**Robotic lawn mower for 500 m²**

**Who and why**
- A garden-store chain wants a battery mower for small gardens under its own label. It drives itself within a buried boundary wire.
- The chain renegotiates the price every year. It wants a new look every few seasons without paying again for the tools of the working inside.

**Volume and cost**
- 30,000 a year
- Works cost of at most €145 without the dock

**Performance**
- Cuts 500 m² within 12 daytime hours, charging included
- 18 V supply; 1 hour of mowing at 30 W on average
- Cutting width of at least 160 mm
- Cutting height set by hand, at least from 30 to 50 mm
- Climbs a 30% slope

**Size and mass**
- At most 600 × 400 × 270 mm and 9 kg, so that one person can carry it

**Must fit**
- Our dock: a tongue 34 mm wide and 20 mm thick, centred 116 mm above the lawn, with a live plate on each side; 21 V, 1 A

**Abuse and environment**
- Carrying handle: 240 N upward
- Nose: 300 N rearward
- Stop control: 200 N
- Height control: 3 N m
- Outdoors all season; IP45

**Safety**
- EN 50636-2-107
- Blades at rest within 2 s of a stop or a lift
- Notices obstacles by touch

**Service**
- The owner changes blades and battery with common hand tools.

**Maker**
- A moulder and assembler of garden appliances; metal pieces come from outside shops
- No mould with more than three slides
- Line staff use hand drivers and do no shimming or adjusting

## Design

**What the brief asks in newtons**

At the 9 kg limit the mower weighs 88 N. On a 30% slope (17°), with rolling drag in grass taken as 0.15 of the load, it needs 88 × (0.29 + 0.14) = 38 N. For one wheel or the caster I take the whole 88 N, plus 0.6 of it, 53 N, sideways at the lawn.

**1. Two driven wheels ahead, the cutter behind them, a caster at the tail**

Two wheels steer by their speed difference, so no steering gear is needed. The wheel motors lie in line across the mower, each from 12 to 96 mm off the middle. The alternative puts the blade motor between them, which shortens the mower. Its 65 mm cup would push each drive out by about 21 mm, and 361 mm of width would become 402, over the limit. So the spindle stands 160 mm behind the axle and the caster swivels at 314 mm.

**2. One sealed tub, with the looks screwed on outside**

Separate boxes for the motors and the boards would each need a lid and cable seals. One tub and lid hold them all, sealed by a 3.5 mm silicone cord in a 2.7 mm groove (23% squeeze). The battery lies in a pocket in the tub's underside, behind its own hatch. Hood, side shells, skirt and handle are separate, so a new look leaves the tub's tool alone.

The tub is PP-GF30, 4 mm thick but for the 3 mm walls of the battery pocket, or about 4.5 kg/m². Die-cast aluminium of 3 mm would weigh 8.1 kg/m² and need machined seats, which would add cost.

**3. Wheel drives that go in from outside**

- **Torque:** 38 N at 100 mm radius is 1.9 N m a wheel. The bought 36 mm gearmotor (71:1) is rated at 2.53 N m and peaks at 5.3.
- **Speed:** 34.3 rpm gives 0.36 m/s.
- **Bearings:** two 6902 bearings sit 15 mm apart, and the wheel's middle is 29.5 mm outside the outer one. That one takes 88 × 44.5 / 15 = 261 N, and 53 × 100 / 15 = 353 N more from the side load. Its static rating is above 2 kN.
- **Cross pin:** at peak torque the 3 mm pin carries 5.3 / 0.008 = 660 N on each of its two sections, or 94 MPa.

The wheel is moulded round a sintered steel hub. An M10 nut clamps that hub to the axle's shoulder, so no plastic lies in the clamped joint.

**4. Three small swinging blades**

A rigid bar passes a blow from a stone straight to the shaft. Three 2.5 g blades can fold back instead. At 2,900 rpm each pulls on its screw with 0.0025 kg × (304 rad/s)² × 0.073 m = 17 N. They cut 180 mm. The guard's inner wall clears their tips by about 4 mm, and its rim hangs 4 mm below them.

The motor drives the disc directly at 0.14 N m rated. On the level the wheels draw about 10 W of the 30 W average. With about 3 W for the electronics, some 17 W is left for the blade motor: 17 / 304 = 0.06 N m at most, before its losses.

**5. Raise the cutter, not the mower**

Lifting the chassis means 88 N and a linkage at every wheel. The cutting unit weighs about 12 N (estimate). It hangs by a finger on a helical cam under the knob and slides on two 8 mm rods. The cam's wall passes within about 1 mm of the spindle's axis, so the weight hardly tips the carrier.

Forty millimetres a turn gives 5 mm every 45°, in seven clicks from 25 to 55 mm. Only the left sleeve guides. The right one is a slot, so the nylon carrier can swell between the rods without binding. A rubber bellows closes the moving joint.

**6. A bumper with only 4 mm to move**

The wings sit about 9 mm ahead of the tyres, so I allow 4 mm of travel. Two springs of 3.5 N start it at 7 N, and rubber buffers act over the last 2 mm. Magnets on the arms pass Hall sensors inside the sealed wall. One of the four guide posts guides sideways and the others have play, so a knock on a wing cannot wedge the bumper.

**7. Stop and lift must work without the controller**

The stop button and the caster stem carry magnets to two Hall switches each. When the tail is lifted, the caster drops 8 mm. One switch of each pair clears a latch. Its relays cut the motor supply and put the blade motor's phases across two 0.22 Ω resistors.

A lift by the nose leaves the caster on the lawn, and the tilt sensor on the main board must let a 17° slope pass. So the front needs a lift sensor of its own on the same latch; its place has to be worked out and, as the front wheels are fixed in the tub, it adds a moving part to the cost as well as a sensor and a lead.

**8. Five cells**

Five 2 Ah cells give 18 V × 2 Ah = 36 Wh, or 1.2 h at 30 W. Charging stops short of full, which leaves about 65 minutes (estimate). Ten cells would double the dearest part of the pack for time the brief does not ask for.

**How the pieces are made at 30,000 a year**

- **Mouldings:** PP-GF30 for tub, skirt, wheels and guard; ASA for lid, hood, shells and controls in the sun; PA6-GF30 for carrier, axle housings, hatch and fork; acetal for cam and knob shaft. Most of their faces have 0.6 to 1.5° of draft, and up to 3.5° where mould halves shut on each other. The tub uses all three slides: two for the drive seats and one for the contact holes.
- **Finished after moulding:** the bearing seats, the left guide sleeve and the fork's bore for the caster stem, where moulded draft would spoil the fit.
- **Metal:** sintered hubs, headed pins and stem, stamped and ground blades, turned axles.
- **Bought:** motors, bearings, seals, battery, coils, connectors, screws.

**Leads**

- The blade motor's lead has a slack loop for the 30 mm of height travel.
- The lift lead runs through clips along the tub's wall.
- The display lead lets the finished top stand beside the tub.

**Order of assembly**

1. Press rods and bushes into the tub; screw in the coils and fit the charging contacts.
2. Build both wheel drives on the bench and screw them in from outside.
3. Lower the motor carrier onto the rods; add cam stand, cam and bridge.
4. Fit caster fork, lift board and main board.
5. Build the top complete, lower it straight down, and turn the knob until its shaft drops into the cam.
6. From below, fit bellows, guard, hub and disc; then skirt, caster wheel and bumper.
7. Fit wheels, battery and hatch.

For service, four hatch screws free the battery, and a 3 mm hex key frees each blade.

**Check against the brief**

- **500 m² in 12 h:** 0.36 m/s × 0.18 m is 233 m² an hour. About 3.7 cycles, each of one hour's mowing and 2¼ hours' charging, give 860 m² of swath. Driven at random, that cuts about 1 − e^(−860/500) = 82% of the lawn, so a pattern with less overlap has to be worked out. Real coverage is to be tested.
- **18 V, 1 h at 30 W:** 18 V met by five 3.6 V cells. The hour isn't shown, as the 65 minutes are an estimate only 8% above it; to be tested, and if it falls short the pack needs larger cells.
- **Cutting width and height:** met, 180 mm (at least 160) and 25 to 55 mm (at least 30 to 50).
- **30% slope:** motor torque met, 1.9 of 2.53 N m; grip on wet grass, and the bumper's clearance at the slope's foot, to be tested.
- **Size and mass:** size met, 534 × 361 × 239 mm of 600 × 400 × 270; mass about 8 kg (estimate), to be weighed.
- **Dock:** size met; the port is 98 × 31 mm for the 34 × 20 mm tongue, and a funnel centres the tongue. Contact at 1 A is to be tested.
- **Handle, 240 N:** the pull lies 27 mm behind the rear screws, so each of those takes 215 N, about 2 MPa on its thread in the plastic. To be tested.
- **Nose, 300 N:** 150 N a buffer, 1.3 MPa on its end. To be tested.
- **Stop control, 200 N:** the button lands on two posts. To be tested.
- **Height control, 3 N m:** 230 N at the cam's end stop, 13 mm out. To be tested.
- **Outdoor season, IP45, blade stop in 2 s, EN 50636-2-107:** to be tested. The blade stop is not met yet for a lift by the nose.
- **Touch sensing and boundary wire:** provided by the bumper's sensors and two coils; to be tested. Objects under 57 mm high pass below the bumper and are not sensed yet.
- **New look:** met except for the lid's deck, which is seen and stays; the chain has still to say whether a new colour there will do.
- **Owner's tools, three slides, no adjusting:** met. A cross-head driver and a 3 mm hex key do for the owner, no mould has more than the tub's three slides, and no step of assembly shims or adjusts.
- **Cost:** not costed, so the €145 isn't shown; parts and labour must be priced before release. The moulded tub, the five-cell pack and one gearmotor type for both sides serve it.

**Weak spots still open**

- Stopping 8 kg from 0.36 m/s within 2 mm means 260 N on average and a higher peak, so a full-speed knock may exceed 300 N. The buffers need more travel, to be found within the wings' 9 mm.
- The hatch hangs 48 mm above the lawn and the bumper 57 mm. An object between those heights can pass the bumper and touch the hatch. At the lowest cut the guard's skids ride over no more than 25 + 7 = 32 mm, so an object from that height up can pass the bumper and run against the guard. A bumper as low as the hatch would graze a 30% slope that starts sharply: as the wheels reach it, the nose is 161 mm past its foot, over ground 0.3 × 161 = 48 mm up. So the bumper stays, and the manual must tell the owner to clear such low objects away or lay the wire round them. That doesn't meet the need for touch: the controller must also stop on a rise in the wheel motors' current, or the chain must agree to the limit, which it hasn't yet.
- The stop button needs over 20 N at its front edge, near the pivot. It wants a softer spring or a pivot further forward.
- Normal braking is held to 1.5 m/s² to keep the tail down. A hard stop downhill may still lift it and trip the lift switches. The load on the caster there must be calculated, and weight moved rearward if it is too small.

I have not yet put the front lift sensor into the model that follows. That holds up its release.

design.py (build123d, millimetres) builds the pieces and their assembly, and ends with product, the parts list, where each made piece names the folder of its shop programs. Its other words: bodies: what moves as one, the first standing still; joins: how the copies of a body hold; joints: a tree, each at 0 in the pose drawn; holds_by: the pair that keeps a setting, or hand, or load; lifted: off the floor for this move; stops: copies that meet at the end of a range; couples: gears, screws, belts and cables; followers: pushed along until they touch; rolls: how it runs on the floor; springs: their two ends; cables: drawn only; order: each copy with the way it comes from, and how far; show: about six seconds of the product at work; along: threaded on before the wire is fixed; slings: cloth or cord fast to two bodies; yearly: how many are made in a year; spec: the ratings, loads, sizes and flows of such a product; turn: leaves its place by turning; drives: what moves each axis; tools: tool points with their payload; unit: two parts of one bought reducer or screw. Part 1 of 4:

FILE: design.py
import functools
import math

from build123d import *

# x runs rearward from the wheel axle; the left side is -y. Plans are corners (x, y, radius), side profiles (x, z, radius).

DRAFT, LEAST_DRAFT, SHUT_OFF = 1.0, 0.6, 3.5  # the last on edges along which the mould's halves shut on each other
CORNER_R, SMALL_CORNER_R, ROOT_R = 1.5, 1.2, 0.8  # in inside corners: half of a wall of 3 and of 2.5, and at the roots of ribs and lips
GATE_FLAT = 0.4  # on a rim that fits closely, so that the gate's vestige stays inside its circle
WALL = 2.5  # small mouldings
SHELL = 3.0  # hood, side shells, skirt and guard
CASE = 3.0  # lid, and mouldings that carry load
TUB_WALL = 4.0  # carries the drives, and takes the stones that the blades throw
BOSS_D, PILOT_D, CLEAR_D = 9.0, 3.1, 4.5  # for 3.9 thread-forming screws
SMALL_BOSS_D, SMALL_PILOT_D, SMALL_CLEAR_D = 6.5, 2.3, 3.4  # for 2.9 thread-forming screws
MAGNET_D, MAGNET_H = 8, 3
GASKET, GASKET_SET = 1.5, 1.2  # flat rubber, free and squeezed
FOAM, FOAM_SET = 2, 1.3  # closed-cell gaskets, free and squeezed
SEAL_WASHER_D, SEAL_WASHER_BORE, SEAL_WASHER_T = 7.2, 4.1, 1  # bonded seals M4, under the screws that pass through the lid
BOARD_T = 1.6

# Drive wheels: built along z from the inner face
WHEEL_R, WHEEL_W, WHEEL_Y = 100, 40, 140
AXLE_Z = WHEEL_R
SPOKE_ANGLES = {-1: 12, 1: 9}
RIM_R, TREAD_R, TEETH, TOOTH_ROOT, TOOTH_TIP = 85, 89, 24, 6.4, 1.6
WEB_Z, HUB_Z0, HUB_Z1 = 14, 6, 22
WHEEL_HUB_D, HUB_HEX, HUB_HEX_T, HUB_JACKET_D, HUB_JACKET_T = 20, 26, 6, 35, 3  # the steel hub, and the plastic round it
TYRE_HOLE_D, TYRE_HOLE_DEPTH, TYRE_HOLE_TEETH = 2.4, 4, (-5, 0, 5, 10)
SPOKES, FACE_R, FACE_WALL, FACE_SCREW_R = 3, RIM_R - 0.6, 2.5, 56
WINDOW_TOP, WINDOW_THROAT, BEVEL_Z = (25, 80, 12.5), (34, 69, 18), 28  # inner radius, outer radius, half a spoke
SLOT_R0, SLOT_R1, SLOT_W, SLOT_Z = 28, 74, 15, 29
SPOKE_END_HALF, SPOKE_END_DEPTH = [(77.5, 6, 1.5), (88, 12.5, 0)], 0.8
CAP_R, CAP_BORE_R, CAP_BARB, CAP_ARM_W, CAP_CATCH, CAP_DEPTH = 22, 19, 0.55, 12, 11, 14.5

# Wheel drives: built along z, which is the distance from the mower's middle
MOTOR_D, MOTOR_Z0, GEARBOX_Z0, GEARBOX_Z1 = 36, 12, 54, 96
GEAR_RATIO, GEAR_FLANGE_D, GEAR_FLANGE_T, GEAR_PCD, GEAR_PILOT_D, GEAR_SHAFT_D = 71, 52, 3, 44, 30, 8
MOUNT_Y, MOUNT_BORE, MOUNT_PITCH, MOUNT_W, MOUNT_T, GASKET_HOLE_D = 107, 53, 52, 66, 3.5, 7.2
BEARING_BORE, BEARING_D, BEARING_W, BEARING_Z, RACE_D = 15, 28, 7, (112, 127), 19
NOSE_Z, LIP_SEAL_D, LIP_SEAL_W, CIRCLIP_D, CIRCLIP_T, GROOVE_WIDTH = 144, 30, 7, 14.3, 1, 1.1
AXLE_Z0, AXLE_COLLAR_D, AXLE_SOCKET, AXLE_PIN_Z, AXLE_PIN_D, AXLE_PIN_L, PIN_NOTCH_W = 97, 18, 15, 104, 3, 16, 15
AXLE_SEAT_D, AXLE_FLATS, AXLE_THREAD, AXLE_PITCH, AXLE_END, WHEEL_WASHER_T = 12, 10, 10, 1.5, 177, 2

# Chassis below the deck
CHASSIS_HALF = [(-96, 99, 20), (296, 99, 30), (340, 58, 25)]
RIM_Z, BAY_Z, FLOOR_Z, STEP_X, TUB_DRAFT = 140, 60, 100, 46, 1.5
FLANGE_W, FLANGE_T, SEAL_D, SEAL_OUT, GROOVE_W, GROOVE_H = 7, 4.4, 3.5, 1.8, 4.4, 2.7
# The lid's screws stay in reach with all shells on: twelve from below, six of them through the skirt, and two from above at the tail
CASE_SCREWS_HALF = [(-106, 55), (-41, 109), (50, 109)]
SKIRT_SCREWS_HALF = [(143, 109), (220, 109), (280, 109)]
TAIL_SCREWS_HALF = [(350, 28)]
EAR_Z, EAR_D, FLANGE_SCREW_DEPTH = 134, 10.5, 14
# The guide rods locate the lid; its lip has play in the tub, and its screws pass slots that grow with their distance from the rods
LIP_PLAY, SLOT_GROWTH = 1.2, 0.008
CELL_D, CELL_L, PACK_W, PACK_L, PACK_H, PACK_PLAY, RIBBON_W = 18.4, 65, 57, 92, 38, 0.3, 16
POCKET_X, POCKET_Z, PACK_KEY_X, PACK_KEY = -53.5, 102, 17, 3  # the key rib stands so far off the pack's middle
HATCH_SCREWS_HALF, HATCH_LAP, HATCH_RIB_H, HATCH_RIB_X, HATCH_FOAM, HATCH_FOAM_SET = [(-72, 60), (-35, 60)], 7, 7, 10, 3, 2.1
BATTERY_SOCKET_AT, BATTERY_SOCKET_D, SOCKET_PIN_D, SOCKET_PIN_R, SOCKET_PIN_Z, SOCKET_LEAD_IN = (POCKET_X, -36), 12, 2, 2.5, (-11, 9), 0.8
PAD_W, PAD_T, PAD_Y, PAD_RECESS = 12, 8, 36, 0.6
COIL_AT, COIL_D, COIL_Z, COIL_H = (-76, 78), 14, 74, 16
BREATHER_AT, BREATHER_D = (262, 62), 6
CONTACT_Z, CONTACT_Y, HOLDER_W, HOLDER_H, HOLDER_L = 116, 25, 68, 18, 50
FUNNEL_HALF = [(17, 20, 4), (17 + 16 * math.tan(math.radians(SHUT_OFF)), 36, 6), (33, HOLDER_L + 7, 0)]  # for a dock's tongue 34 wide and 20 thick
STRIP_T, STRIP_W, STRIP_R, STRIP_FOOT, STRIP_LEG, STRIP_TIP, STRIP_HEEL, STRIP_FLARE = 0.5, 12, 1.5, (4.5, 6), 24, 7, 86, 35
STRIP_STOP_H, STRIP_PRELOAD = 15, 0.25
CLIP_XS, CLIP_Y = (110, 215, 265), 84

# Boards and their plugs
MAIN_X0, MAIN_X1, MAIN_Y, MAIN_Z = -80, 82, 92, 126
MAIN_HOLES = [(-72, -36), (-72, 36), (-33, -36), (-33, 36), (72, -80), (72, 0), (72, 80)]
DISPLAY_X0, DISPLAY_X1, DISPLAY_Y, DISPLAY_Z = 18, 126, 45, 196.5
DISPLAY_HOLES = [(61, -38), (61, 38), (120, -23), (120, 23)]
# Each plug: its board's (x, y), poles and pitch; the poles lie along y
PACK_PITCH, POWER_PITCH, SIGNAL_PITCH = 5, 3.96, 2.5
PLUG_BODIES = {PACK_PITCH: (5.2, 20, 0.2), POWER_PITCH: (8.5, 16.5, 0), SIGNAL_PITCH: (5.8, 9.8, 2.4)}  # XT30, JST VH and JST XH: depth, mated height, length beyond the poles
MAIN_PLUGS = {"left motor": (72, -60, 3, POWER_PITCH), "right motor": (72, 60, 3, POWER_PITCH), "blade motor": (72, 20, 3, POWER_PITCH), "battery": (72, -24, 2, PACK_PITCH),
              "thermistor": (72, -11, 2, SIGNAL_PITCH), "charge": (-71, 0, 2, POWER_PITCH), "left hall": (72, -40, 5, SIGNAL_PITCH), "right hall": (72, 40, 5, SIGNAL_PITCH),
              "left coil": (-52, -76, 3, SIGNAL_PITCH), "right coil": (-52, 76, 3, SIGNAL_PITCH), "lift": (-2, 78, 4, SIGNAL_PITCH), "display": (-12, 0, 8, SIGNAL_PITCH)}
DISPLAY_PLUGS = {"main": (45, 0, 8, SIGNAL_PITCH), "rain": (45, -32, 2, SIGNAL_PITCH)}
# The lift board hangs face down, so that its two Hall switches face the magnet
LIFT_PLUG = (-15, -13, 4, SIGNAL_PITCH)
LIFT_X0, LIFT_X1, LIFT_Y, LIFT_Z, LIFT_HOLE_Y, LIFT_SWITCH_Y = -20, 9, 30, 152.5, 25, 2

# Lid and deck
LID_SETBACK, SHOULDER_Z, PLATFORM_Z, DECK_Z, KEYPAD_Z = 3.4, 176, 202, 213, 214.6
LID_PROFILE = [(-110, 120, 0), (-110, SHOULDER_Z, 0), (312, SHOULDER_Z, 20), (350, 150, 0), (350, 120, 0)]
PLATFORM_HALF = [(-50, 60, 10), (70, 60, 0)]
CONSOLE_HALF = [(52, 76.5, 5), (245, 76.5, 3), (245, 57.5, 1.5), (263, 57, 5)]
CONSOLE_ROOM_HALF = [(x, y, r + 3.5 * (r > CORNER_R)) for x, y, r in CONSOLE_HALF]  # its corners are rounder inside
RAIL_PROFILE = [(40, 160, 0), (40, 213.5, 0), (150, 227, 400), (232, 232, 60), (270, 216, 0), (270, 160, 0)]
TROUGH_HALF, TROUGH_FLARE, TAIL_X = [(20, 56, 0), (203, 56, 12), (222, 40, 12), (290, 40, 0)], 11, 244
KEYPAD_HALF = [(58, 53, 11), (125, 53, 11)]
KEY_X, KEY_YS, KEY_L, KEY_W, SWITCH_H = 107, (-33, -11, 11, 33), 18, 11, 18
SCREEN_X, SCREEN_L, SCREEN_W, SCREEN_T, FILM_T = 81, 76, 22, 1.5, 0.25
RAIN_XS, RAIN_Y, RAIN_Z, RAIN_D, RAIN_L = (83, 95), -51, 217.5, 2.5, 13

# Stop button
STOP_HALF, STOP_Z = [(-23, 41, 12), (37, 41, 10)], 207.5
STOP_TOP = ((-22, 0, 225), (-22, 40, 225), (35, 0, 239))
STOP_FACET = ((-19, 40, 225), (35, 41, 226), (35, 20, 239))
PIVOT_X, PIVOT_D, PIVOT_Y, STOP_TAB_X, STOP_HEEL_X, STOP_HEEL_Z, STOP_TRAVEL = -40, 5, 48, 22, 14, 212, 4.8
STOP_SPRING_X, STOP_SPRING_D, STOP_SPRING_L, STOP_MAGNET_AT, STOP_MAGNET_Z = 12, 10, 20, (26, 20), 208

# Cutting height
KNOB_X, KNOB_R, KNOB_TOP, KNOB_ANGLE, LOBES, LOBE_R, LOBE_W, WAIST_R = 186, 39, 24, 47, 3, 37, 19, 17
CUT_LOW, CUT_HIGH, CUT, CUT_STEP, CAM_LEAD = 25, 55, 40, 5, 40
CLICK = 360 * CUT_STEP / CAM_LEAD
CLICKS = [CLICK * (h - CUT) / CUT_STEP for h in range(CUT_LOW, CUT_HIGH + 1, CUT_STEP)]
CAM_Z, CAM_WEB_Z, CAM_R0, CAM_R1, CAM_CUP_R, RAMP_Z = 158, 189.7, 25.2, 28.8, 18.7, 179
STAND_HALF, STAND_LEGS_HALF = [(-22, 17, 15), (11, 60, 9), (63, 0, 9)], [(13, 44), (50, 0)]  # about the knob's axis
STAND_Z, STAND_FOOT_Z, STAND_LEG_D, PILLAR_D, CAM_PIN_D = 154, 116, 13, 11, 8
STEM_D, STEM_SEAT_Z, STEM_TOP, SPIGOT_D, DOG_T, DOG_Z, ORING_CORD = 14, 211, 219, 8.7, 2, 214, 2
DRIVER = [(9, -9, 2), (9, 4, 2), (4, 9, 2), (-9, 9, 2), (-9, -9, 2)]  # the knob shaft's end, which fits the cam one way only
DRIVER_Z, DRIVER_PLAY, STEM_FLANGE_Z, STEM_FLANGE_D = 191.5, 0.3, 202, 27
DETENT_R, DETENT_BALL, DETENT_HOLE, DETENT_BOSS, DETENT_SPRING_D, DETENT_WIRE, DETENT_SPRING_L = 13, 5, 3, 8.6, 4.8, 0.8, 16

# Cutting unit: heights are above the blades, but the rods' is above the lawn
SPINDLE_X, CUT_D, BLADES, BLADE_PIVOT_R = 160, 180, 3, 63
BLADE_L, BLADE_W, BLADE_T, BLADE_HOLE, BLADE_BEVEL = 35, 18, 0.6, 5.8, 20
BLADE_NECK = (3.1, 1.0, 1.0)  # thread relief: diameter, z, width
SHOULDER_D, SHOULDER_H, DISC_R, DISC_Z, DISC_TOP = 5.5, 1.0, 72, 1.0, 10
INSERT_HOLE, INSERT_L = 5.6, 5.7  # for M4 heat-set inserts, 6.3 over the knurl
HUB_D, HUB_T, HUB_BOSS_D, HUB_FOOT, HUB_TOP, HUB_PCD, HUB_PLAY, HUB_SCREW_HOLE = 42, 6, 18, 8, 26, 30, 0.06, 5.3
SPINDLE_D, SPINDLE_FLAT, BLADE_MOTOR_D, BLADE_MOTOR_L, BLADE_MOTOR_Z, BLADE_MOTOR_PCD, BLADE_PILOT_D = 10, 4.2, 57, 63.5, 32, 40, 25
MOTOR_SEAL_D, MOTOR_SEAL_DEPTH = 48, 1.5
GUARD_R, GUARD_Z, GUARD_RIM_Z, GUARD_BOSS_D, CARRIER_Z, CARRIER_R, CARRIER_TOP = 98, 27.3, -4, 52, 28.5, 32.5, 86
SKID_YS, SKID_REACH, SKID_RISE = (-60, -30, 0, 30, 60), 12, 11
ROD_D, ROD_L, ROD_Y, ROD_Z, SLEEVE_L, SLEEVE_BORE, SLEEVE_SLOT = 8, 120, 62, 91, 60, 8.3, 10
BRIDGE_X, BRIDGE_Y, BRIDGE_Z, BRIDGE_W, FINGER_T, FINGER_X = -13, 45, 98, 14, 3.6, 3
CARRIER_HALF = [(-40, 20, 25), (-10, 71, 9), (10, 71, 9), (40, 20, 25)]
BELLOWS_R0, BELLOWS_R1, BELLOWS_FLANGE_R, BELLOWS_FOLDS, RING_SCREW_R, RING_RIB_H = 35.5, 44, 51, 4, 58, 3

# Caster
CASTER_X, CASTER_R, CASTER_W, TRAIL, CASTER_DROP = 314, 30, 30, 15, 8
CASTER_PIN_D, FORK_W, FORK_CROWN, FORK_ROOF, FORK_TOP, FORK_BORE = 6, 44, 72, 3.5, 87, 9.9
SWIVEL_D, SWIVEL_Z0, SWIVEL_Z1, TOWER_TOP, BUSH_D, BUSH_L, BUSH_FLANGE = 10, 69, 148, 128, 12, 10, 1
CASTER_TOWER_D, STEM_CAP_Z, STEM_CAP_WALL = 17.5, 121, 1.5

# Hood: the net gives, for each y, the points (x, z) that its crown follows
HOOD_HALF = [(-157.5, 30, 150), (-152.5, 86.5, 8), (-121, 78.2, 80), (53, 78.2, 16)]
HOOD_NET = {
    0: [(-170, 120), (-158, 153), (-151, 173), (-143, 187), (-114, 206), (-85, 212), (-20, 217), (62, 221)],
    41: [(-169, 120), (-157, 153), (-150, 173), (-143, 187), (-114, 206), (-85, 212), (-20, 217), (62, 221)],
    47: [(-169, 120), (-157, 153), (-150, 173), (-143, 186), (-114, 205), (-85, 211), (-20, 217), (62, 221)],
    52: [(-168, 120), (-156, 153), (-148, 172), (-139, 183), (-112, 202), (-85, 210), (-20, 216), (62, 220)],
    88: [(-165, 120), (-153, 152), (-145, 170), (-136, 181), (-110, 199), (-84, 207), (-20, 214), (62, 218)],
}
HOOD_BEVEL = {
    56: [(-181, 120), (-170, 158), (-161, 179), (-149, 193), (-118, 213), (-87, 221), (-20, 228), (62, 232)],
    72: [(-166, 120), (-154, 152), (-145, 170), (-136, 180), (-110, 198), (-84, 206), (-20, 213), (62, 217)],
    90: [(-149, 116), (-137, 145), (-128, 158), (-121, 166), (-101, 181), (-80, 189), (-20, 196), (62, 200)],
}
HOOD_TAIL = [(-200, 60, 0), (-200, 240, 0), (22, 240, 0), (70, 198, 0), (70, 60, 0)]
HOOD_FOOT_Z, CHIN_Z, CHIN_X, PORT_Y, PORT_Z0, PORT_Z1 = 180, 94.5, -164, 49, 99, 130
BROW_HALF, BROW_STEP = [(73, CHIN_Z + 2, 0), (73, 139, 2), (60, PORT_Z1 + 1.5, 10)], 0.7
HOOD_SCREWS_HALF = [(-62, 85), (24, 85)]
BADGE_AT, BADGE_TILT, BADGE_L, BADGE_W, BADGE_T = (-128.2, 0, 191.4), 35, 74, 25, 1.5
PLINTH_L, PLINTH_W, PLINTH_H, PLINTH_SLOPE = 93, 39, 3.4, 42

# Side shells and pod inserts, drawn for the right side
SIDE_NET = {
    68: [(-169, 92), (-168, 125), (-165, 152), (-143, 185), (-104, 209), (-50, 215), (60, 225), (160, 232), (228, 238), (280, 224), (335, 196)],
    86: [(-167, 92), (-166, 125), (-162, 151), (-140, 184), (-103, 208), (-50, 214), (60, 225), (160, 232), (228, 235), (280, 214), (335, 186)],
    102: [(-159, 92), (-158, 123), (-155, 147), (-133, 177), (-98, 198), (-50, 203), (60, 213), (160, 220), (228, 221), (280, 207), (335, 180)],
    128: [(-121, 90), (-120, 118), (-118, 139), (-106, 159), (-83, 173), (-45, 178), (60, 193), (160, 200), (228, 198), (280, 184), (335, 158)],
    152: [(-84, 76), (-83, 96), (-81, 112), (-71, 128), (-55, 139), (-25, 146), (60, 158), (160, 166), (228, 166), (280, 150), (335, 122)],
    174: [(-50, 46), (-49, 60), (-47, 73), (-40, 86), (-28, 96), (0, 103), (70, 112), (160, 117), (228, 116), (280, 98), (335, 70)],
}
SIDE_LIPS = (12, 12, 8, 5, 7, 9)  # depth of the rim under each row of the net
VENT_PLAN = [(111, 129, 1), (180, 126, 30), (227, 137, 3), (200, 149.5, 10), (137, 149.5, 6)]
VENT_SLIT = [(70, 130.5, 0), (125, 128.6, 0), (125, 129.8, 0), (70, 132.6, 0)]
SIDE_PLAN = [(-185, 96, 0), (-120, 77.6, 120), (244, 75.6, 20), (307, 100, 20), (319, 121, 14), (256, 154, 80), (218, 168, 80), (122, 168, 24), (79, 130.5, 4), (-40, 131.5, 200), (-185, 131, 0)]
VENT_LIP_Z = 149.5  # the rim round the vent ends in a flat land
SIDE_BASE_Z = 100
SIDE_FOOT = [(-220, 113.5, 0), (120, 113.5, 20), (134, 107, 20), (250, 107, 150), (350, 121, 0), (350, 40, 0), (-220, 40, 0)]
SIDE_TOE = [(60, 100, 0), (60, 144, 0), (97, 113.5, 0), (97, 100, 0)]
BAND_PLAN = [(108, 158, 0), (212, 158, 0), (300, 110, 0), (345, 106, 0), (345, 185, 0), (108, 185, 0)]
BAND_PROFILE = [(95, 146, 0), (140, 96, 0), (350, 96, 0), (350, 250, 0), (95, 250, 0)]
SHELL_TOWERS = [(-112, 98, 168), (38, 118, 176), (155, 117, 183), (192, 117, 183), (255, 118, 180)]
TOWER_D, POD_TAB_T = 14.5, 2.5
POD_RIBS, POD_RIB_X, POD_RIB_PITCH, POD_RIB_W, POD_RIB_RAKE = 5, 110, 20, 15.5, 31
POD_PROFILE = [(100, 130, 0), (100, 187.3, 0), (181, 194.8, 50), (230, 178.3, 0), (230, 130, 0)]  # the ribs end in flat lands
POD_FOOT = [(90, 130, 0), (90, 157, 0), (199, 157, 10), (230, 178.5, 0), (250, 178.5, 0), (250, 130, 0)]  # so does the rim

# Skirt, handle and bumper
SKIRT_HALF = [(122, 166, 26), (228, 166, 120), (266, 152, 120), (348, 104, 30), (358, 40, 150)]
SKIRT_LEVELS, SKIRT_TOE = [(55, 0), (75, 0.6), (93, 10), (112, 10.6)], (113, 156, 65)  # (z, set back); the toe's x0, x1 and top
SKIRT_INSIDE_LEAN = 0.3  # its inside leans so much more at each end of an upright face, for the shut-off across its open front
HANDLE_SEAM, HANDLE_Z, HANDLE_FOOT_Z, GRIP_Z = 244.6, 233, 194, 213
HANDLE_LEVELS = [(188, [(225, 121, 0), (328, 95, 24), (339, 58, 30), (341, 0, 200)]),
                 (219, [(225, 83, 0), (329, 89, 22), (337, 54, 30), (339, 0, 200)]),
                 (HANDLE_Z, [(225, 68, 0), (318, 66, 14), (325, 42, 30), (327, 0, 200)])]
HANDLE_PROFILE = [(215, 170, 0), (215, 225, 0), (320, HANDLE_Z + 0.5, 0), (370, HANDLE_Z + 0.5, 0), (370, 170, 0)]
HANDLE_HOLE_HALF = [(200, 58.5, 0), (309, 57, 9), (313, 0, 200)]
HANDLE_HEEL = [(296, 180, 0), (296, 192, 0), (312, 196, 20), (348, 222, 0), (360, 222, 0), (360, 180, 0)]
HANDLE_LAND, HANDLE_LAND_Y = [(250, 180, 0), (253, 220.5, 0), (277, 212, 90), (299, 193, 0), (299, 180, 0)], 74  # blunts its edge beside the side shell
HANDLE_PANEL = [(264, 76, 3), (315, 70, 4), (321, 83, 4), (283, 84.5, 8)]  # it stops short of the bevel's lower edge
HANDLE_SCREWS_HALF, HANDLE_SEAT_Z = [(258, 69), (292, 76)], 199
BUMPER_Z0, BUMPER_Z1, BUMPER_WALL, BUMPER_TRAVEL, WING_Y, WING_X = 56, 112, 3, 4, 178, -109
BUMPER_HALF = [(-178, 0, 600), (-171, 86, 16), (-122, 180, 0), (-111, 200, 0), (-20, 200, 0)]
WING_LOW = [(-163, 92, 4), (-156, 133, 10), (-129, 200, 0), (-60, 200, 0), (-60, 92, 0)]
WING_HEEL = [(84, 40, 0), (84, 55, 0), (113, 61.5, 20), (137, 60, 40), (163, 60.5, 14), (180, 71, 0), (180, 40, 0)]
WING_RAKE, NOTCH_Z, NOTCH_Y = 20, 93, 58
ARM_Y0, ARM_Y1, ARM_X, ARM_Y, WING_RIB_Y, WING_HEEL_Z = 102, 132, -42, 118, 155, 101
GUIDES_HALF, GUIDE_D, GUIDE_SLOT_W, GUIDE_WASHER = [(-118, 113), (-51, ARM_Y)], 7, 10, (15, 4.3, 1.2)
OUTRIGGER = [(-88, 86, 0), (-44, 86, 0), (-44, 125.5, 5), (-107, 125.5, 8), (-123.5, 117.5, 5), (-123.5, 107, 4), (-111, 104.5, 0), (-92, 88, 0)]
BUMP_SPRING_D, BUMP_SPRING_X, BUMP_MAGNET_AT, BUMP_MAGNET_D, BUMP_MAGNET_H = 8, (-108, -91.5), (-78, 105.5), 10, 5
FIN_L, FIN_T, FIN_GAP = 6, 2.4, 5.4  # the tub's fin that takes over a spring, and the fork that it enters
BUFFER_X, BUFFER_ENDS, BUFFER_W, BUFFER_T, BUFFER_HOLE, BUFFER_GAP = -67.5, (-4.5, 9.5), 12, 10, 4, 2  # its ends lie so far from its hole
BUMP_MAGNET_Z, ARM_WEB_Z, ARM_WEB_X, ARM_WEB_YS = MAIN_Z, 74, -125, (ARM_Y0 + 1.2, ARM_Y1 - 2.2)
LEDGE_HALF, LEDGE_RIB_YS = [(-147, 50), (-139, 82), (-131, 110)], (18, 44, 66, 86)  # the flange behind the bumper's face, and its ribs

BAY_TOP, FLOOR_TOP = BAY_Z + TUB_WALL, FLOOR_Z + TUB_WALL
NOSE_Z0 = MOUNT_Y + GASKET_SET
HATCH_Z = BAY_Z - HATCH_FOAM_SET
PACK_Z = POCKET_Z - PACK_H
CAM_SEAT_Z = CAM_WEB_Z - WALL
DETENT_Z = CAM_SEAT_Z - math.sqrt(DETENT_BALL**2 - DETENT_HOLE**2) / 2
DETENT_SEAT_Z = DETENT_Z - math.sqrt(DETENT_BALL**2 - (DETENT_SPRING_D - 2 * DETENT_WIRE) ** 2) / 2
DETENT_FLOOR_Z = DETENT_SEAT_Z - DETENT_SPRING_L
SLEEVE_Z = CARRIER_TOP - CASE
SPINDLE_END = HUB_FOOT + CASE  # the screw draws the hub's floor onto the shaft's end
GUIDE_FOOT_Z = BUMPER_Z1 - BUMPER_WALL - 0.3
SWIVEL_CLIP_Z = TOWER_TOP + BUSH_FLANGE + CASTER_DROP


# ---------------------------------------------------------------- drawing aids


def lean(height, draft=DRAFT):
    return abs(height) * math.tan(math.radians(draft))


def polar(r, angle):
    return r * math.cos(math.radians(angle)), r * math.sin(math.radians(angle))


def ring(r, count, start=0):
    return [polar(r, start + 360 * k / count) for k in range(count)]


def both(half):
    """Points of the right side, and their mirror images."""
    return [*half, *((p[0], -p[1], *p[2:]) for p in reversed(half) if p[1])]


def spread(half):
    """An end profile (y, z) from its right half."""
    return [*half, *((-y, z, r) for y, z, r in reversed(half))]


def oblong(x0, x1, y0, y1, r=0):
    return [(x0, y0, r), (x1, y0, r), (x1, y1, r), (x0, y1, r)]


def centred(w, h, r=0):
    return oblong(-w / 2, w / 2, -h / 2, h / 2, r)


def outline(corners, z=0.0, inset=0.0):
    """A closed outline with rounded corners at height z, set in by inset."""
    points = [Vector(x, y, z) for x, y, _ in corners]
    hand = math.copysign(1, sum(a.cross(b).Z for a, b in zip(points, points[1:] + points[:1])))
    ends, edges = [], []
    for k, point in enumerate(points):
        before, after = (point - points[k - 1]).normalized(), (points[(k + 1) % len(points)] - point).normalized()
        bend = math.atan2(before.cross(after).Z, before.dot(after))
        point += Vector(0, 0, hand).cross(before + after) * (inset / (1 + before.dot(after)))
        radius = corners[k][2] and max(corners[k][2] - inset * math.copysign(1, bend * hand), 0.6)
        reach = radius * math.tan(abs(bend) / 2)
        ends.append((point - before * reach, before, point + after * reach, radius))
    for k, (start, way, end, radius) in enumerate(ends):
        edges.append(Edge.make_line(ends[k - 1][2], start))
        if radius:
            edges.append(Edge.make_tangent_arc(start, way, end))
    return Wire(edges)


def sheet(corners, thick, holes=()):
    """A flat piece; holes are outlines, or ((x, y), d)."""
    with BuildPart() as piece:
        with BuildSketch():
            add(Face(outline(corners)))
            for hole in holes:
                if len(hole) == 2:
                    with Locations(hole[0]):
                        Circle(hole[1] / 2, mode=Mode.SUBTRACT)
                else:
                    add(Face(outline(hole)), mode=Mode.SUBTRACT)
        extrude(amount=thick, dir=(0, 0, 1))
    return piece.part


def stacked(corners, levels):
    """One outline lofted through levels (z, inset)."""
    return Solid.make_loft([outline(corners, z, inset) for z, inset in levels], ruled=True)


def tapered(corners, z0, z1, inset=0.0, draft=DRAFT):
    """An outline at z0, drawn to z1 with draft."""
    return stacked(corners, [(z0, inset), (z1, inset + math.copysign(lean(z1 - z0, draft), draft))])


def slab(corners, z0, z1, inset=0.0):
    return Solid.extrude(Face(outline(corners, z0, inset)), (0, 0, z1 - z0))


def across(profile, inset=0.0, half=220):
    """A side profile (x, z) drawn across the mower."""
    return Solid.extrude(Plane.XZ * Face(outline(profile, -half, inset)), (0, -2 * half, 0))


def along(profile, x0, x1, inset=0.0):
    """An end profile (y, z) drawn from x0 to x1."""
    return Solid.extrude(Plane.YZ * Face(outline(profile, x0, inset)), (x1 - x0, 0, 0))


def peg(at, d, root, tip, draft=DRAFT):
    """A boss or cored hole along z, d across at its tip and wider at its root."""
    plane = Plane((at[0], at[1], root), x_dir=(1, 0, 0), z_dir=(0, 0, tip - root))
    if not draft:
        return Solid.make_cylinder(d / 2, abs(tip - root), plane)
    return Solid.make_cone(d / 2 + lean(tip - root, draft), d / 2, abs(tip - root), plane)


def bore(at, d, z0, z1):
    return peg(at, d, z0, z1, 0)


def slot(at, length, width, z0, z1):
    """A slot along x."""
    return slab(oblong(at[0] - length / 2, at[0] + length / 2, at[1] - width / 2, at[1] + width / 2, min(length, width) / 2 - 0.2), z0, z1)


def lid_slot(at, z0, z1):
    return slot(at, CLEAR_D + SLOT_GROWTH * abs(at[0] - SPINDLE_X), CLEAR_D, z0, z1)


def cored(at, d, mouth, floor):
    """A moulded hole with just enough draft, d across where a screw grips."""
    return peg(at, d - 2 * lean(abs(floor - mouth) - 6, LEAST_DRAFT), mouth, floor, LEAST_DRAFT)


def rib(a, b, root, tip, thick=1.6, draft=0.6):
    """A rib from a to b in plan, thick at its tip."""
    a, b = Vector(a[0], a[1]), Vector(b[0], b[1])
    side = Vector(0, 0, thick / 2).cross((b - a).normalized())
    return tapered([(p.X, p.Y, 0) for p in (a - side, b - side, b + side, a + side)], tip, root, draft=-draft)


def turned(profile):
    """A profile (r, z) or (r, z, corner radius) revolved about z."""
    return Solid.revolve(Plane.XZ * Face(outline([(*p, 0)[:3] for p in profile])), 360, Axis.Z)


def flatted(d, flats, root, tip, draft=0.0):
    """A round with two flats."""
    return peg((0, 0), d, root, tip, draft) & tapered(centred(flats, 2 * d), tip, root, draft=-draft)


def blended(points):
    """The points of a polygon with its corners cut twice over: a fair curve that never overshoots."""
    for _ in range(2):
        cuts = [p for a, b in zip(points, points[1:]) for p in (a * 0.75 + b * 0.25, a * 0.25 + b * 0.75)]
        points = [points[0], *cuts[1:-1], points[-1]]
    return points


def sculpted(net, inset=0.0):
    """All that lies under the surface that a net spans; inset is one depth, or one for each row."""
    rows = [blended([Vector(x, y, z) for x, z in row]) for y, row in sorted(net.items())]
    grid = [blended(list(column)) for column in zip(*rows)]
    depths = blended(list(inset)) if isinstance(inset, tuple) else [inset] * len(grid[0])

    def sunk(i, j):
        lengthwise = grid[min(i + 1, len(grid) - 1)][j] - grid[max(i - 1, 0)][j]
        crosswise = grid[i][min(j + 1, len(depths) - 1)] - grid[i][max(j - 1, 0)]
        return grid[i][j] - lengthwise.cross(crosswise).normalized() * depths[j]

    points = [[sunk(i, j) for j in range(len(depths))] for i in range(len(grid))]
    return Solid.extrude(Face.make_surface_from_array_of_points(points, tol=0.1, min_deg=3, max_deg=3), (0, 0, -260))


def crown_edges(solid):
    """The edges between a solid's sculpted top and its walls."""
    top = max((f for f in solid.faces() if f.geom_type == GeomType.BSPLINE), key=lambda f: f.area)
    return [e for e in top.edges() if e.bounding_box().max.Z > solid.bounding_box().min.Z + 1]


def creases(part, inside=True, least=30):
    """The edges at which two faces meet in an inside (or an outside) corner of so many degrees or more."""
    first, found = {}, []
    for face in part.faces():
        for edge in face.edges():
            normal = face.normal_at(edge @ 0.5)
            if edge in first:
                turn = math.degrees(math.atan2(normal.cross(edge % 0.5).dot(first[edge]), normal.dot(first[edge])))
                if (turn if inside else -turn) > least:
                    found.append(edge)
            first[edge] = normal
    return found


def level(edges, *heights):
    """Those of the edges that lie flat at one of these heights."""
    return [e for e in edges if any(all(abs((e @ t).Z - z) < 0.01 for t in (0, 0.5, 1)) for z in heights)]


def eased(shape, radius, above=None):
    """A solid with its sharp outside edges rounded, but for those that reach its foot, or under the height given."""
    solid = shape.solid()
    foot = above or solid.bounding_box().min.Z + 0.5
    return solid.fillet(radius, [e for e in creases(solid, inside=False) if min(v.Z for v in e.vertices()) > foot])


def rooted(shape, z, radius):
    """A boss or rib that stands on, or hangs from, a face at height z, with a fillet round its root."""
    face = slab(centred(900, 900), z, z + math.copysign(1, z - shape.center().Z))
    joined = (face + shape).solid()
    return joined.fillet(radius, level(creases(joined), z)) - face


def under(points, inset=0.0):
    """All that lies under the plane through three points."""
    a, b, c = map(Vector, points)
    normal = (b - a).cross(c - a).normalized()
    normal *= math.copysign(1, normal.Z)
    return Plane(a - normal * inset, z_dir=normal) * slab(oblong(-250, 250, -250, 250), -200, 0)


def sides(*solids):
    """Solids of the right side, and their mirror images."""
    return [*solids, *(s.mirror(Plane.XZ) for s in solids)]


def pocket_edge(out=0.0):
    """The battery's pocket, where it is narrowest."""
    x, y = PACK_W / 2 + PACK_PLAY + out, PACK_L / 2 + PACK_PLAY + out
    return oblong(POCKET_X - x, POCKET_X + x, -y, y, 5.5 + out)


CHASSIS = both(CHASSIS_HALF)
CASE_SCREWS, SKIRT_SCREWS, HATCH_SCREWS = both(CASE_SCREWS_HALF), both(SKIRT_SCREWS_HALF), both(HATCH_SCREWS_HALF)
HOOD_SCREWS, HANDLE_SCREWS, TAIL_SCREWS = both(HOOD_SCREWS_HALF), both(HANDLE_SCREWS_HALF), both(TAIL_SCREWS_HALF)
GUIDES, STAND_LEGS = both(GUIDES_HALF), both(STAND_LEGS_HALF)
RODS = both([(SPINDLE_X, ROD_Y)])
RING_SCREWS = ring(RING_SCREW_R, 6)
MOTOR_SCREWS, GUARD_SCREWS = ring(BLADE_MOTOR_PCD / 2, 3), ring(BLADE_MOTOR_PCD / 2, 3, 60)
SOCKET_PINS = ring(SOCKET_PIN_R, 3, -120)  # plus, thermistor, minus
MOUNT_SCREWS = ring(MOUNT_PITCH / math.sqrt(2), 4, 45)
BADGE_OUTLINE, WINDOW_OUTLINE = centred(BADGE_W, BADGE_L, 2), centred(SCREEN_W + 4, SCREEN_L + 4, 7)
PAD_OUTLINE, BUFFER_OUTLINE = centred(PACK_W - 10, PAD_W, 3), oblong(*BUFFER_ENDS, -BUFFER_W / 2, BUFFER_W / 2, 1)
BADGE_PLANE = Plane(BADGE_AT, x_dir=(math.cos(math.radians(BADGE_TILT)), 0, math.sin(math.radians(BADGE_TILT))), z_dir=(-math.sin(math.radians(BADGE_TILT)), 0, math.cos(math.radians(BADGE_TILT))))
CONTACT_PLANE = Plane((CHASSIS_HALF[0][0] + lean(RIM_Z - CONTACT_Z, TUB_DRAFT), 0, CONTACT_Z), x_dir=(-math.sin(math.radians(TUB_DRAFT)), 0, math.cos(math.radians(TUB_DRAFT))),
                      z_dir=(-math.cos(math.radians(TUB_DRAFT)), 0, -math.sin(math.radians(TUB_DRAFT))))
DRIVE_PLANES = {side: Plane((0, 0, AXLE_Z), x_dir=(0, 0, 1), z_dir=(0, side, 0)) for side in (-1, 1)}


# ---------------------------------------------------------------- hood, side shells, skirt, handle and bumper


@functools.cache
def hood_body(inset):
    net = {side * y: row for y, row in HOOD_NET.items() for side in (-1, 1)}
    with BuildPart() as body:
        add(tapered(both(HOOD_HALF), 80, 235, inset) & across(HOOD_TAIL, inset))
        add(sculpted(net, inset), mode=Mode.INTERSECT)
        add(sides(slab(oblong(-160, 56, 62, 88), 125, 238) - sculpted(HOOD_BEVEL, inset)), mode=Mode.SUBTRACT)
        if inset == SHELL:
            fillet([e for e in creases(body, inside=False, least=25) if min(v.Z for v in e.vertices()) > CHIN_Z], CORNER_R)
        # The badge lies sunk in a raised frame
        add(BADGE_PLANE * tapered(centred(PLINTH_W, PLINTH_L, 6), PLINTH_H - inset, -5 - inset, inset * 0.45, -PLINTH_SLOPE))
        recess = oblong(-BADGE_W / 2 - 2, BADGE_W / 2 + 2, -BADGE_L / 2 - 4, BADGE_L / 2 + 4, 3)
        add(BADGE_PLANE * tapered(recess, -inset, 8, -inset * 0.45, -PLINTH_SLOPE), mode=Mode.SUBTRACT)
        scoop = both([(STOP_HALF[0][0] - 2, STOP_HALF[0][1] - 2, 4), (0, STOP_HALF[0][1] - 6, 2)])
        add(stacked(scoop, [(213.5 - inset, -inset * 0.3), (221, -9 - inset * 1.7)]) & along(oblong(-47, 47, 200, 230), -60, -4), mode=Mode.SUBTRACT)
    return body.part


def hood_underside(rise=0.0):
    """What is trimmed off the hood's lower edges: over the bumper's notch, the lid's shoulder and its platform."""
    side = [(-190, 60, 0), (-190, CHIN_Z, 0), (-146, CHIN_Z, 0), (-136, 150, 20), (-100, HOOD_FOOT_Z, 20), (90, HOOD_FOOT_Z, 0), (90, 60, 0)]
    chin = [(NOTCH_Y - 2, 60, 0), (NOTCH_Y - 2, CHIN_Z - 1, 0), (NOTCH_Y + 32, CHIN_Z + 22, 0), (NOTCH_Y + 32, 60, 0)]
    platform = [(-70, 160, 0), (-63, PLATFORM_Z + 1, 0), (63, PLATFORM_Z + 1, 0), (70, 160, 0)]
    return [across(side, -rise), *sides(along(chin, -190, -120, -rise)), along(platform, 0, 90, -rise)]


def hood_port():
    """The opening through which the dock's tongue reaches the charging contacts."""
    return Plane.YZ * tapered(spread([(PORT_Y, PORT_Z0, 9), (PORT_Y, PORT_Z1, 2)]), -140, -170, 0, -DRAFT)


def make_hood():
    with BuildPart() as hood:
        add(hood_body(0))
        # The panel round the docking port lies back under a brow
        add(along(spread(BROW_HALF), -170, -145) - tapered(both(HOOD_HALF), 80, 235, BROW_STEP), mode=Mode.SUBTRACT)
        # Chin: a lip round the lower half of the docking port
        lip = spread([(80, CHIN_Z - 4, 0), (76, CHIN_Z + 16.5, 0), (NOTCH_Y - 2, CHIN_Z + 3, 5)])
        add(Plane.YZ * tapered(lip, -140, CHIN_X, -0.3) & tapered(both(HOOD_HALF), 80, 125, -8))
        add(hood_body(SHELL), mode=Mode.SUBTRACT)
        add(hood_underside(), mode=Mode.SUBTRACT)
        add(hood_port(), mode=Mode.SUBTRACT)
        add(slab(both(STOP_HALF), 200, 230, -2.5), mode=Mode.SUBTRACT)
        # Screw tabs under the side shells, and ribs that trap the stop button
        for x, y in HOOD_SCREWS_HALF:
            add(sides(slab(oblong(x - 8, x + 8, 75, y + 6.5, 1), HOOD_FOOT_Z, HOOD_FOOT_Z + WALL)))
        for x, z in ((PIVOT_X, STOP_Z + PIVOT_D / 2 + 0.25), (STOP_TAB_X, STOP_HEEL_Z + WALL)):
            add(sides(rib((x - 5, PIVOT_Y - 1), (x + 5, PIVOT_Y - 1), 230, z, 2) & hood_body(SHELL / 2)))
        add([bore(at, CLEAR_D, HOOD_FOOT_Z, HOOD_FOOT_Z + WALL) for at in HOOD_SCREWS], mode=Mode.SUBTRACT)
    return hood.part


def make_badge():
    return sheet(BADGE_OUTLINE, BADGE_T)


@functools.cache
def side_body(inset):
    with BuildPart() as body:
        add(tapered(SIDE_PLAN, SIDE_BASE_Z, 245, inset))
        add(sculpted(SIDE_NET, inset), mode=Mode.INTERSECT)
        if inset in (0, SHELL):
            fillet(crown_edges(body.solid()), CORNER_R if inset else 3)
        add([tapered(plan, 140, 215, 0.3 - inset, -DRAFT) for plan in (VENT_PLAN, VENT_SLIT)], mode=Mode.SUBTRACT)
    return body.part


def side_underside(rise=0.0):
    """What is trimmed off a side shell's rim: it stays shallow but for the band round the pod."""
    band = tapered(BAND_PLAN, 90, 245, rise, -3) & across(BAND_PROFILE, rise)
    land = tapered(VENT_PLAN, VENT_LIP_Z + rise, 130, -SHELL - 0.6, -SHUT_OFF)
    return [sculpted(SIDE_NET, tuple(lip - rise for lip in SIDE_LIPS)) - band, land, across(SIDE_FOOT, -rise), along(SIDE_TOE, -200, -145, -rise) - slab(oblong(-210, -140, 50, 88), 121 + rise, 150)]


def shell_feet():
    """Where a side shell's bosses end: on the lid's towers, or on the pod insert's tab."""
    return [(x, y, z + POD_TAB_T * (VENT_PLAN[0][0] < x < VENT_PLAN[2][0])) for x, y, z in SHELL_TOWERS]


@functools.cache
def make_right_shell():
    with BuildPart() as shell:
        add(side_body(0))
        add(side_body(SHELL), mode=Mode.SUBTRACT)
        for waste in side_underside():
            add(waste, mode=Mode.SUBTRACT)
        for x, y, z in shell_feet():
            add(peg((x, y), BOSS_D - 1, 240, z, 0.6) & side_body(SHELL / 2))
            add(cored((x, y), PILOT_D, z, z + 30) & side_body(SHELL + 0.4), mode=Mode.SUBTRACT)
    return shell.part


def make_left_shell():
    with BuildPart() as shell:
        add(make_right_shell())
        mirror(about=Plane.XZ, mode=Mode.REPLACE)
    return shell.part


@functools.cache
def pod_body(inset):
    with BuildPart() as body:
        add(tapered(VENT_PLAN, 140, 215, inset + 0.2))
        add(sculpted(SIDE_NET, inset + 2.2), mode=Mode.INTERSECT)
    return body.part


def pod_underside(rise=0.0):
    tab_z = SHELL_TOWERS[2][2]
    return [along([(100, 130, 0), (100, tab_z, 0), (131.5, tab_z, 0), (141, 166, 0), (158, 142, 0), (158, 130, 0)], 90, 250, -rise), across(POD_FOOT, -rise)]


@functools.cache
def make_right_pod_insert():
    (x0, y, z), (x1, _, _) = SHELL_TOWERS[2:4]
    with BuildPart() as insert:
        add(pod_body(0))
        # Raked louvre ribs, each with a step near its foot
        crest = tapered(VENT_PLAN, 140, 215, 1.6) & sculpted(SIDE_NET, 0.5)
        for k in range(POD_RIBS):
            x = POD_RIB_X + k * POD_RIB_PITCH
            plan = [(x, 124, 0), (x + POD_RIB_W, 124, 0), (x + POD_RIB_RAKE + POD_RIB_W, 150, 0), (x + POD_RIB_RAKE, 150, 0)]
            louvre = (tapered(plan, 140, 215, -0.6) & crest).solid()
            add(louvre.fillet(0.5, [e for e in creases(louvre, inside=False, least=100) if abs((e % 0.5).Z) > 0.95]))
        add(slab(oblong(120, 215, 143, 150), 150, 200) - sculpted(SIDE_NET, 1.3), mode=Mode.SUBTRACT)
        add(across(POD_PROFILE), mode=Mode.INTERSECT)
        add(slab(oblong(x0 - 8, x1 + 8, y - 7, 135, 4), z, z + POD_TAB_T) - pod_body(1))
        add(pod_body(2), mode=Mode.SUBTRACT)
        add(pod_underside(), mode=Mode.SUBTRACT)
        fillet(max(creases(insert, inside=False, least=135), key=lambda e: e.length), 0.4)  # the rim's inner edge at the rear
        add([bore((x, y), CLEAR_D, z, z + POD_TAB_T) for x in (x0, x1)], mode=Mode.SUBTRACT)
    return insert.part


def make_left_pod_insert():
    with BuildPart() as insert:
        add(make_right_pod_insert())
        mirror(about=Plane.XZ, mode=Mode.REPLACE)
    return insert.part


@functools.cache
def skirt_body(inset):
    (foot, _), (knee, knee_in), (waist, waist_in), (top, top_in) = SKIRT_LEVELS
    x0, x1, toe_z = SKIRT_TOE
    more = inset * SKIRT_INSIDE_LEAN / SHELL
    with BuildPart() as body:
        apron = stacked(both(SKIRT_HALF), [(foot - inset, inset - more), (knee - inset / 4, knee_in + inset + more), (waist - inset / 4, waist_in + inset - more), (top - inset, top_in + inset + more)])
        add(apron.fillet(CORNER_R, level(apron.edges(), top - inset)) if inset else apron)
        toe = [(x0, SKIRT_HALF[0][1] + 0.4, 9), (x1, SKIRT_HALF[0][1] + 0.4, 2)]
        add(tapered(both(toe), foot - inset, toe_z - inset, inset - more, SHUT_OFF if inset else DRAFT))
    return body.part


def skirt_bay(grow=0.0):
    """The room that the skirt leaves for the tub and the blade guard."""
    return tapered(CHASSIS, 45, 120, -0.6 - grow, -DRAFT)


def make_skirt():
    top = SKIRT_LEVELS[-1][0]
    with BuildPart() as skirt:
        add(skirt_body(0))
        add([peg(at, TOWER_D - 1, top - 1, EAR_Z) for at in SKIRT_SCREWS])  # towers under the tub's ears
        fillet(level(creases(skirt), top), CORNER_R)
        add([skirt_body(SHELL), *(peg(at, 9, top - SHELL - 1, EAR_Z - SHELL) for at in SKIRT_SCREWS)], mode=Mode.SUBTRACT)
        for x in (170, 205, 250):
            add(sides(rib((x, 104), (x, 175), top, 88) & skirt_body(SHELL / 2)))
        add(skirt_bay(), mode=Mode.SUBTRACT)
        add([lid_slot(at, EAR_Z - SHELL, EAR_Z) for at in SKIRT_SCREWS], mode=Mode.SUBTRACT)
    return skirt.part


@functools.cache
def handle_body(inset):
    levels = [outline(both(half), z - inset * lower, inset * narrower) for (z, half), lower, narrower in zip(HANDLE_LEVELS, (0, 0.55, 1), (1.2, 1, 0.5))]
    with BuildPart() as body:
        add(Solid.make_loft(levels, ruled=True) & across(HANDLE_PROFILE, inset))
        add(stacked(both(HANDLE_HOLE_HALF), [(180, 1.5 - inset), (HANDLE_Z - 9 - inset, -inset), (HANDLE_Z + 1, -3 - inset)]), mode=Mode.SUBTRACT)
    return body.part


def handle_underside(rise=0.0):
    arch = spread([(130, 150, 0), (130, HANDLE_FOOT_Z, 0), (86, HANDLE_FOOT_Z, 8), (68, GRIP_Z, 8)])
    land = across(HANDLE_LAND, -rise) & slab(oblong(190, 380, HANDLE_LAND_Y, 140), 170, HANDLE_Z)
    return [along(arch, 190, 380, -rise), across(HANDLE_HEEL, -rise), *sides(land)]


def handle_ends():
    """What is trimmed off the handle where it meets the side shells and the lid's rails."""
    shell = tapered([(200, 75.8, 0), *SIDE_PLAN[2:4], (324, 130, 0), (200, 130, 0)], 180, 240, 1.2, -0.6)
    return [*sides(shell), tapered(oblong(190, HANDLE_SEAM, -140, 140), 240, 180, -0.3, 0.6)]


def make_handle():
    with BuildPart() as handle:
        add(handle_body(0))
        add([panel - handle_body(0.7) for panel in sides(tapered(HANDLE_PANEL, HANDLE_LEVELS[1][0] - 1, 240, -0.3, -DRAFT))], mode=Mode.SUBTRACT)
        add(eased(handle_body(CASE), CORNER_R, above=HANDLE_LEVELS[1][0]), mode=Mode.SUBTRACT)
        for y in (-40, -14, 14, 40):  # ribs in the grip
            add(rib((300, y), (350, y), HANDLE_Z, GRIP_Z + 2) & handle_body(CASE / 2))
        add(handle_underside(), mode=Mode.SUBTRACT)
        add(handle_ends(), mode=Mode.SUBTRACT)
        for at in HANDLE_SCREWS:
            add(peg(at, BOSS_D - 0.5, 240, HANDLE_SEAT_Z, 0.6) & (handle_body(CASE / 2) + bore(at, 12, 190, GRIP_Z)))
            add(cored(at, PILOT_D, HANDLE_SEAT_Z, HANDLE_Z) & (handle_body(CASE + 0.3) + bore(at, 12, 190, GRIP_Z)), mode=Mode.SUBTRACT)
    return handle.part


@functools.cache
def bumper_body(inset):
    foot, top = BUMPER_Z0 - 6, BUMPER_Z1 - inset
    notch = spread([(NOTCH_Y, NOTCH_Z, 8), (NOTCH_Y + 50, NOTCH_Z + 34, 0)])
    with BuildPart() as body:
        add(tapered(both(BUMPER_HALF), foot, top, inset - 0.3, 3))
        add(sides(stacked(WING_LOW, [(foot, inset - lean(8, WING_RAKE)), (BUMPER_Z0 + 9, inset - 0.5), (top, inset + lean(top - BUMPER_Z0 - 6, WING_RAKE))])))
        add(tapered(oblong(-200, -25, -WING_Y, WING_Y), foot, 120, inset, 1.5), mode=Mode.INTERSECT)
        add(along(notch, -200, 0, -inset), mode=Mode.SUBTRACT)
        if not inset:
            fillet([e for f in body.faces().filter_by(Plane.XY).group_by(Axis.Z)[-1] for e in f.edges() if abs(e.center().Y) > WING_Y - 5], 5)
    return body.part


def bumper_underside(rise=0.0):
    shelf = BUMPER_Z1 - BUMPER_WALL
    side = [(-210, 30, 0), (-210, BUMPER_Z0 + 1, 0), (-134, BUMPER_Z0 + 1, 8), (-124, 68, 3), (-117, 69, 4), (WING_X, WING_HEEL_Z, 6), (WING_X + 0.5, shelf, 0), (10, shelf, 0), (10, 30, 0)]
    return [across(side, -rise), *sides(along(WING_HEEL, -200, -60, -rise))]

def make_bumper():
    x0, x1 = BUMP_SPRING_X
    (inner_x, inner_y), (outer_x, outer_y), (_, end_y) = LEDGE_HALF
    arm_tail = [(ARM_X - 10, ARM_Y0, 0), (ARM_X, ARM_Y0 + 12, 0)]  # cut back for the driver of a lid screw
    with BuildPart() as bumper:
        add(bumper_body(0))
        add(bumper_body(BUMPER_WALL), mode=Mode.SUBTRACT)
        add(bumper_underside(), mode=Mode.SUBTRACT)
        # The top is left as a ledge, two wings and two arms
        add(slab(both([(inner_x + 2, inner_y, 20), (outer_x + 2, outer_y, 6), (WING_X, outer_y, 4), (WING_X + 12, ARM_Y0, 4), *arm_tail, (ARM_X, 200, 0), (0, 200, 0)]), 70, 130), mode=Mode.SUBTRACT)
        add(sides(slab(oblong(WING_X + 0.5, 0, ARM_Y1, 210, 2), 70, 130)), mode=Mode.SUBTRACT)
        # A ribbed flange under the ledge and webs under the arms, which carry a knock to the guides
        plan = both([(x, y, 0) for x, y in (*LEDGE_HALF, (-200, end_y))])
        box = tapered(plan, ARM_WEB_Z, BUMPER_Z1, -1.1, -LEAST_DRAFT)
        flange = (box - tapered(plan, ARM_WEB_Z, BUMPER_Z1, 1.1, LEAST_DRAFT)) & slab(oblong(-150, -100, -ARM_WEB_YS[0], ARM_WEB_YS[0]), ARM_WEB_Z, BUMPER_Z1)
        ribs = [rib((-190, y), (-130, y), BUMPER_Z1, ARM_WEB_Z + 2, 1.8) & tapered(plan, ARM_WEB_Z, BUMPER_Z1) for y in LEDGE_RIB_YS]
        add([piece & bumper_body(BUMPER_WALL / 2) for piece in (flange, *sides(*ribs))])
        webs = across([(-200, ARM_WEB_Z, 0), (ARM_WEB_X, ARM_WEB_Z, 0), (ARM_X - 1, BUMPER_Z1 - 9, 0), (ARM_X, BUMPER_Z1 - BUMPER_WALL, 0), (ARM_X, BUMPER_Z1 + 1, 0), (-200, BUMPER_Z1 + 1, 0)]) & bumper_body(BUMPER_WALL / 2)
        for y, (end, _, _) in zip(ARM_WEB_YS, arm_tail):
            add(sides(rib((-190, y), (end - 2, y), BUMPER_Z1, ARM_WEB_Z - 1, 2) & webs))
        # A rib and a heel flange keep each wing off the tyre
        heel = WING_X - 2.2
        gusset = across([(-200, ARM_WEB_Z, 0), (ARM_WEB_X - 8, ARM_WEB_Z, 0), (heel, WING_HEEL_Z + 1, 0), (heel, BUMPER_Z1 + 1, 0), (-200, BUMPER_Z1 + 1, 0)])
        wing = (rib((heel, ARM_WEB_YS[1]), (heel, 190), BUMPER_Z1, WING_HEEL_Z, 2), rib((-190, WING_RIB_Y), (heel, WING_RIB_Y), BUMPER_Z1, ARM_WEB_Z - 1, 1.8) & gusset)
        add(sides(*(piece & bumper_body(BUMPER_WALL / 2) for piece in wing)))
        # On each arm: a cage that holds its spring preloaded and is forked for the tub's fin, a pocket and a peg for the buffer, and a magnet post
        cage = oblong(x0 - 0.1, x1 + 0.4, ARM_Y - BUMP_SPRING_D / 2 - 0.4, ARM_Y + BUMP_SPRING_D / 2 + 0.4)
        pocket = oblong(BUFFER_X + BUFFER_ENDS[0], BUFFER_X + BUFFER_HOLE, ARM_Y - BUFFER_W / 2 - 0.5, ARM_Y + BUFFER_W / 2 + 0.5)
        for room, height in ((cage, BUMP_SPRING_D + 0.5), (pocket, BUFFER_T)):
            add(sides(tapered(room, BUMPER_Z1 - 1, BUMPER_Z1 + height, -2.2, LEAST_DRAFT)))
        add(sides(tapered(cage, BUMPER_Z1, BUMPER_Z1 + 12, 0, -LEAST_DRAFT), tapered(oblong(pocket[0][0], BUFFER_X + BUFFER_ENDS[1], pocket[0][1], pocket[2][1]), BUMPER_Z1, BUMPER_Z1 + 12, 0, -LEAST_DRAFT),
                  tapered(oblong(x1 - BUMPER_TRAVEL - 1, x1 + FIN_L + 1, ARM_Y - FIN_GAP / 2, ARM_Y + FIN_GAP / 2), BUMPER_Z1 - BUMPER_WALL, BUMPER_Z1 + 12, 0, -LEAST_DRAFT)), mode=Mode.SUBTRACT)
        add(sides(peg((BUFFER_X, ARM_Y), BUFFER_HOLE + 0.3, BUMPER_Z1 - 1, BUMPER_Z1 + BUFFER_T - 3, LEAST_DRAFT), peg(BUMP_MAGNET_AT, SMALL_BOSS_D - 0.3, BUMPER_Z1 - 1, BUMP_MAGNET_Z)))
        add(sides(cored(BUMP_MAGNET_AT, SMALL_PILOT_D, BUMP_MAGNET_Z, BUMP_MAGNET_Z - 11)), mode=Mode.SUBTRACT)
        # Guide slots: the rear ones end the travel, and only the left front one guides sideways, so that a knock on a wing cannot wedge it
        with BuildSketch(Plane.XY.offset(BUMPER_Z1)):
            for x, y in GUIDES:
                front = x == GUIDES_HALF[0][0]
                with Locations((x - BUMPER_TRAVEL / 2, y)):
                    RectangleRounded(GUIDE_D + BUMPER_TRAVEL + (2 if front else 0.1), GUIDE_D + 0.5 if front and y < 0 else GUIDE_SLOT_W, GUIDE_D / 2)
        extrude(amount=-BUMPER_WALL, mode=Mode.SUBTRACT)
    return bumper.part


def make_buffer():
    """Takes the knock once the bump has been sensed"""
    with BuildPart() as buffer:
        add(tapered(BUFFER_OUTLINE, 0, BUFFER_T, 0, LEAST_DRAFT))
        add(peg((0, 0), BUFFER_HOLE, 0, BUFFER_T, LEAST_DRAFT), mode=Mode.SUBTRACT)
    return buffer.part


# ---------------------------------------------------------------- lid and controls


@functools.cache
def lid_body(inset):
    with BuildPart() as body:
        add(eased(tapered(CHASSIS, RIM_Z - CASE - inset, 190, LID_SETBACK + inset) & across(LID_PROFILE, inset), CORNER_R + CASE - inset))
        add(eased(tapered(both(PLATFORM_HALF), SHOULDER_Z - 6, PLATFORM_Z - inset, inset, 2), CORNER_R + CASE - inset))
        console = tapered(both(CONSOLE_ROOM_HALF if inset else CONSOLE_HALF), SHOULDER_Z - 8, 240, inset) & across(RAIL_PROFILE, inset)
        trough = stacked(both(TROUGH_HALF), [(DECK_Z - inset, -inset * 0.6), (DECK_Z + 22, -TROUGH_FLARE - inset * 1.15)])
        trough = trough.fillet(CORNER_R + inset, level(trough.edges(), DECK_Z - inset))
        tail = across([(TAIL_X, DECK_Z + 1, 0), (280, DECK_Z - 22, 0), (280, 225, 0), (TAIL_X, 225, 0)], -inset) & tapered(oblong(200, 290, -39, 39), 185, 230, -inset, -2)
        # The rails keep their crisp edges outside
        add((eased(eased(console, CORNER_R) - trough, CORNER_R) if inset else console - trough) - tail)
        fillet([e for e in creases(body) if e.bounding_box().max.Z < PLATFORM_Z + 1], CORNER_R + inset)
        # The slope at the tail: its cheeks outside, and its rear edge inside
        corners = ShapeList(e for e in creases(body, inside=not inset) if (e @ 0.5).X > TAIL_X and (e @ 0.5).Z > SHOULDER_Z)
        fillet(corners.filter_by(Axis.Y).sort_by(Axis.X)[-1] if inset else corners, CORNER_R)
        add(tapered(both(KEYPAD_HALF), DECK_Z - 1 - inset, KEYPAD_Z - inset, inset * 0.8, 25))
        add(tapered(oblong(RAIN_XS[0] - 9, RAIN_XS[1] + 9, RAIN_Y - 6, RAIN_Y + 6, 5.5), DECK_Z - 1.2 - inset, RAIN_Z - inset * 0.8, inset * 0.7, 10))
    return body.part
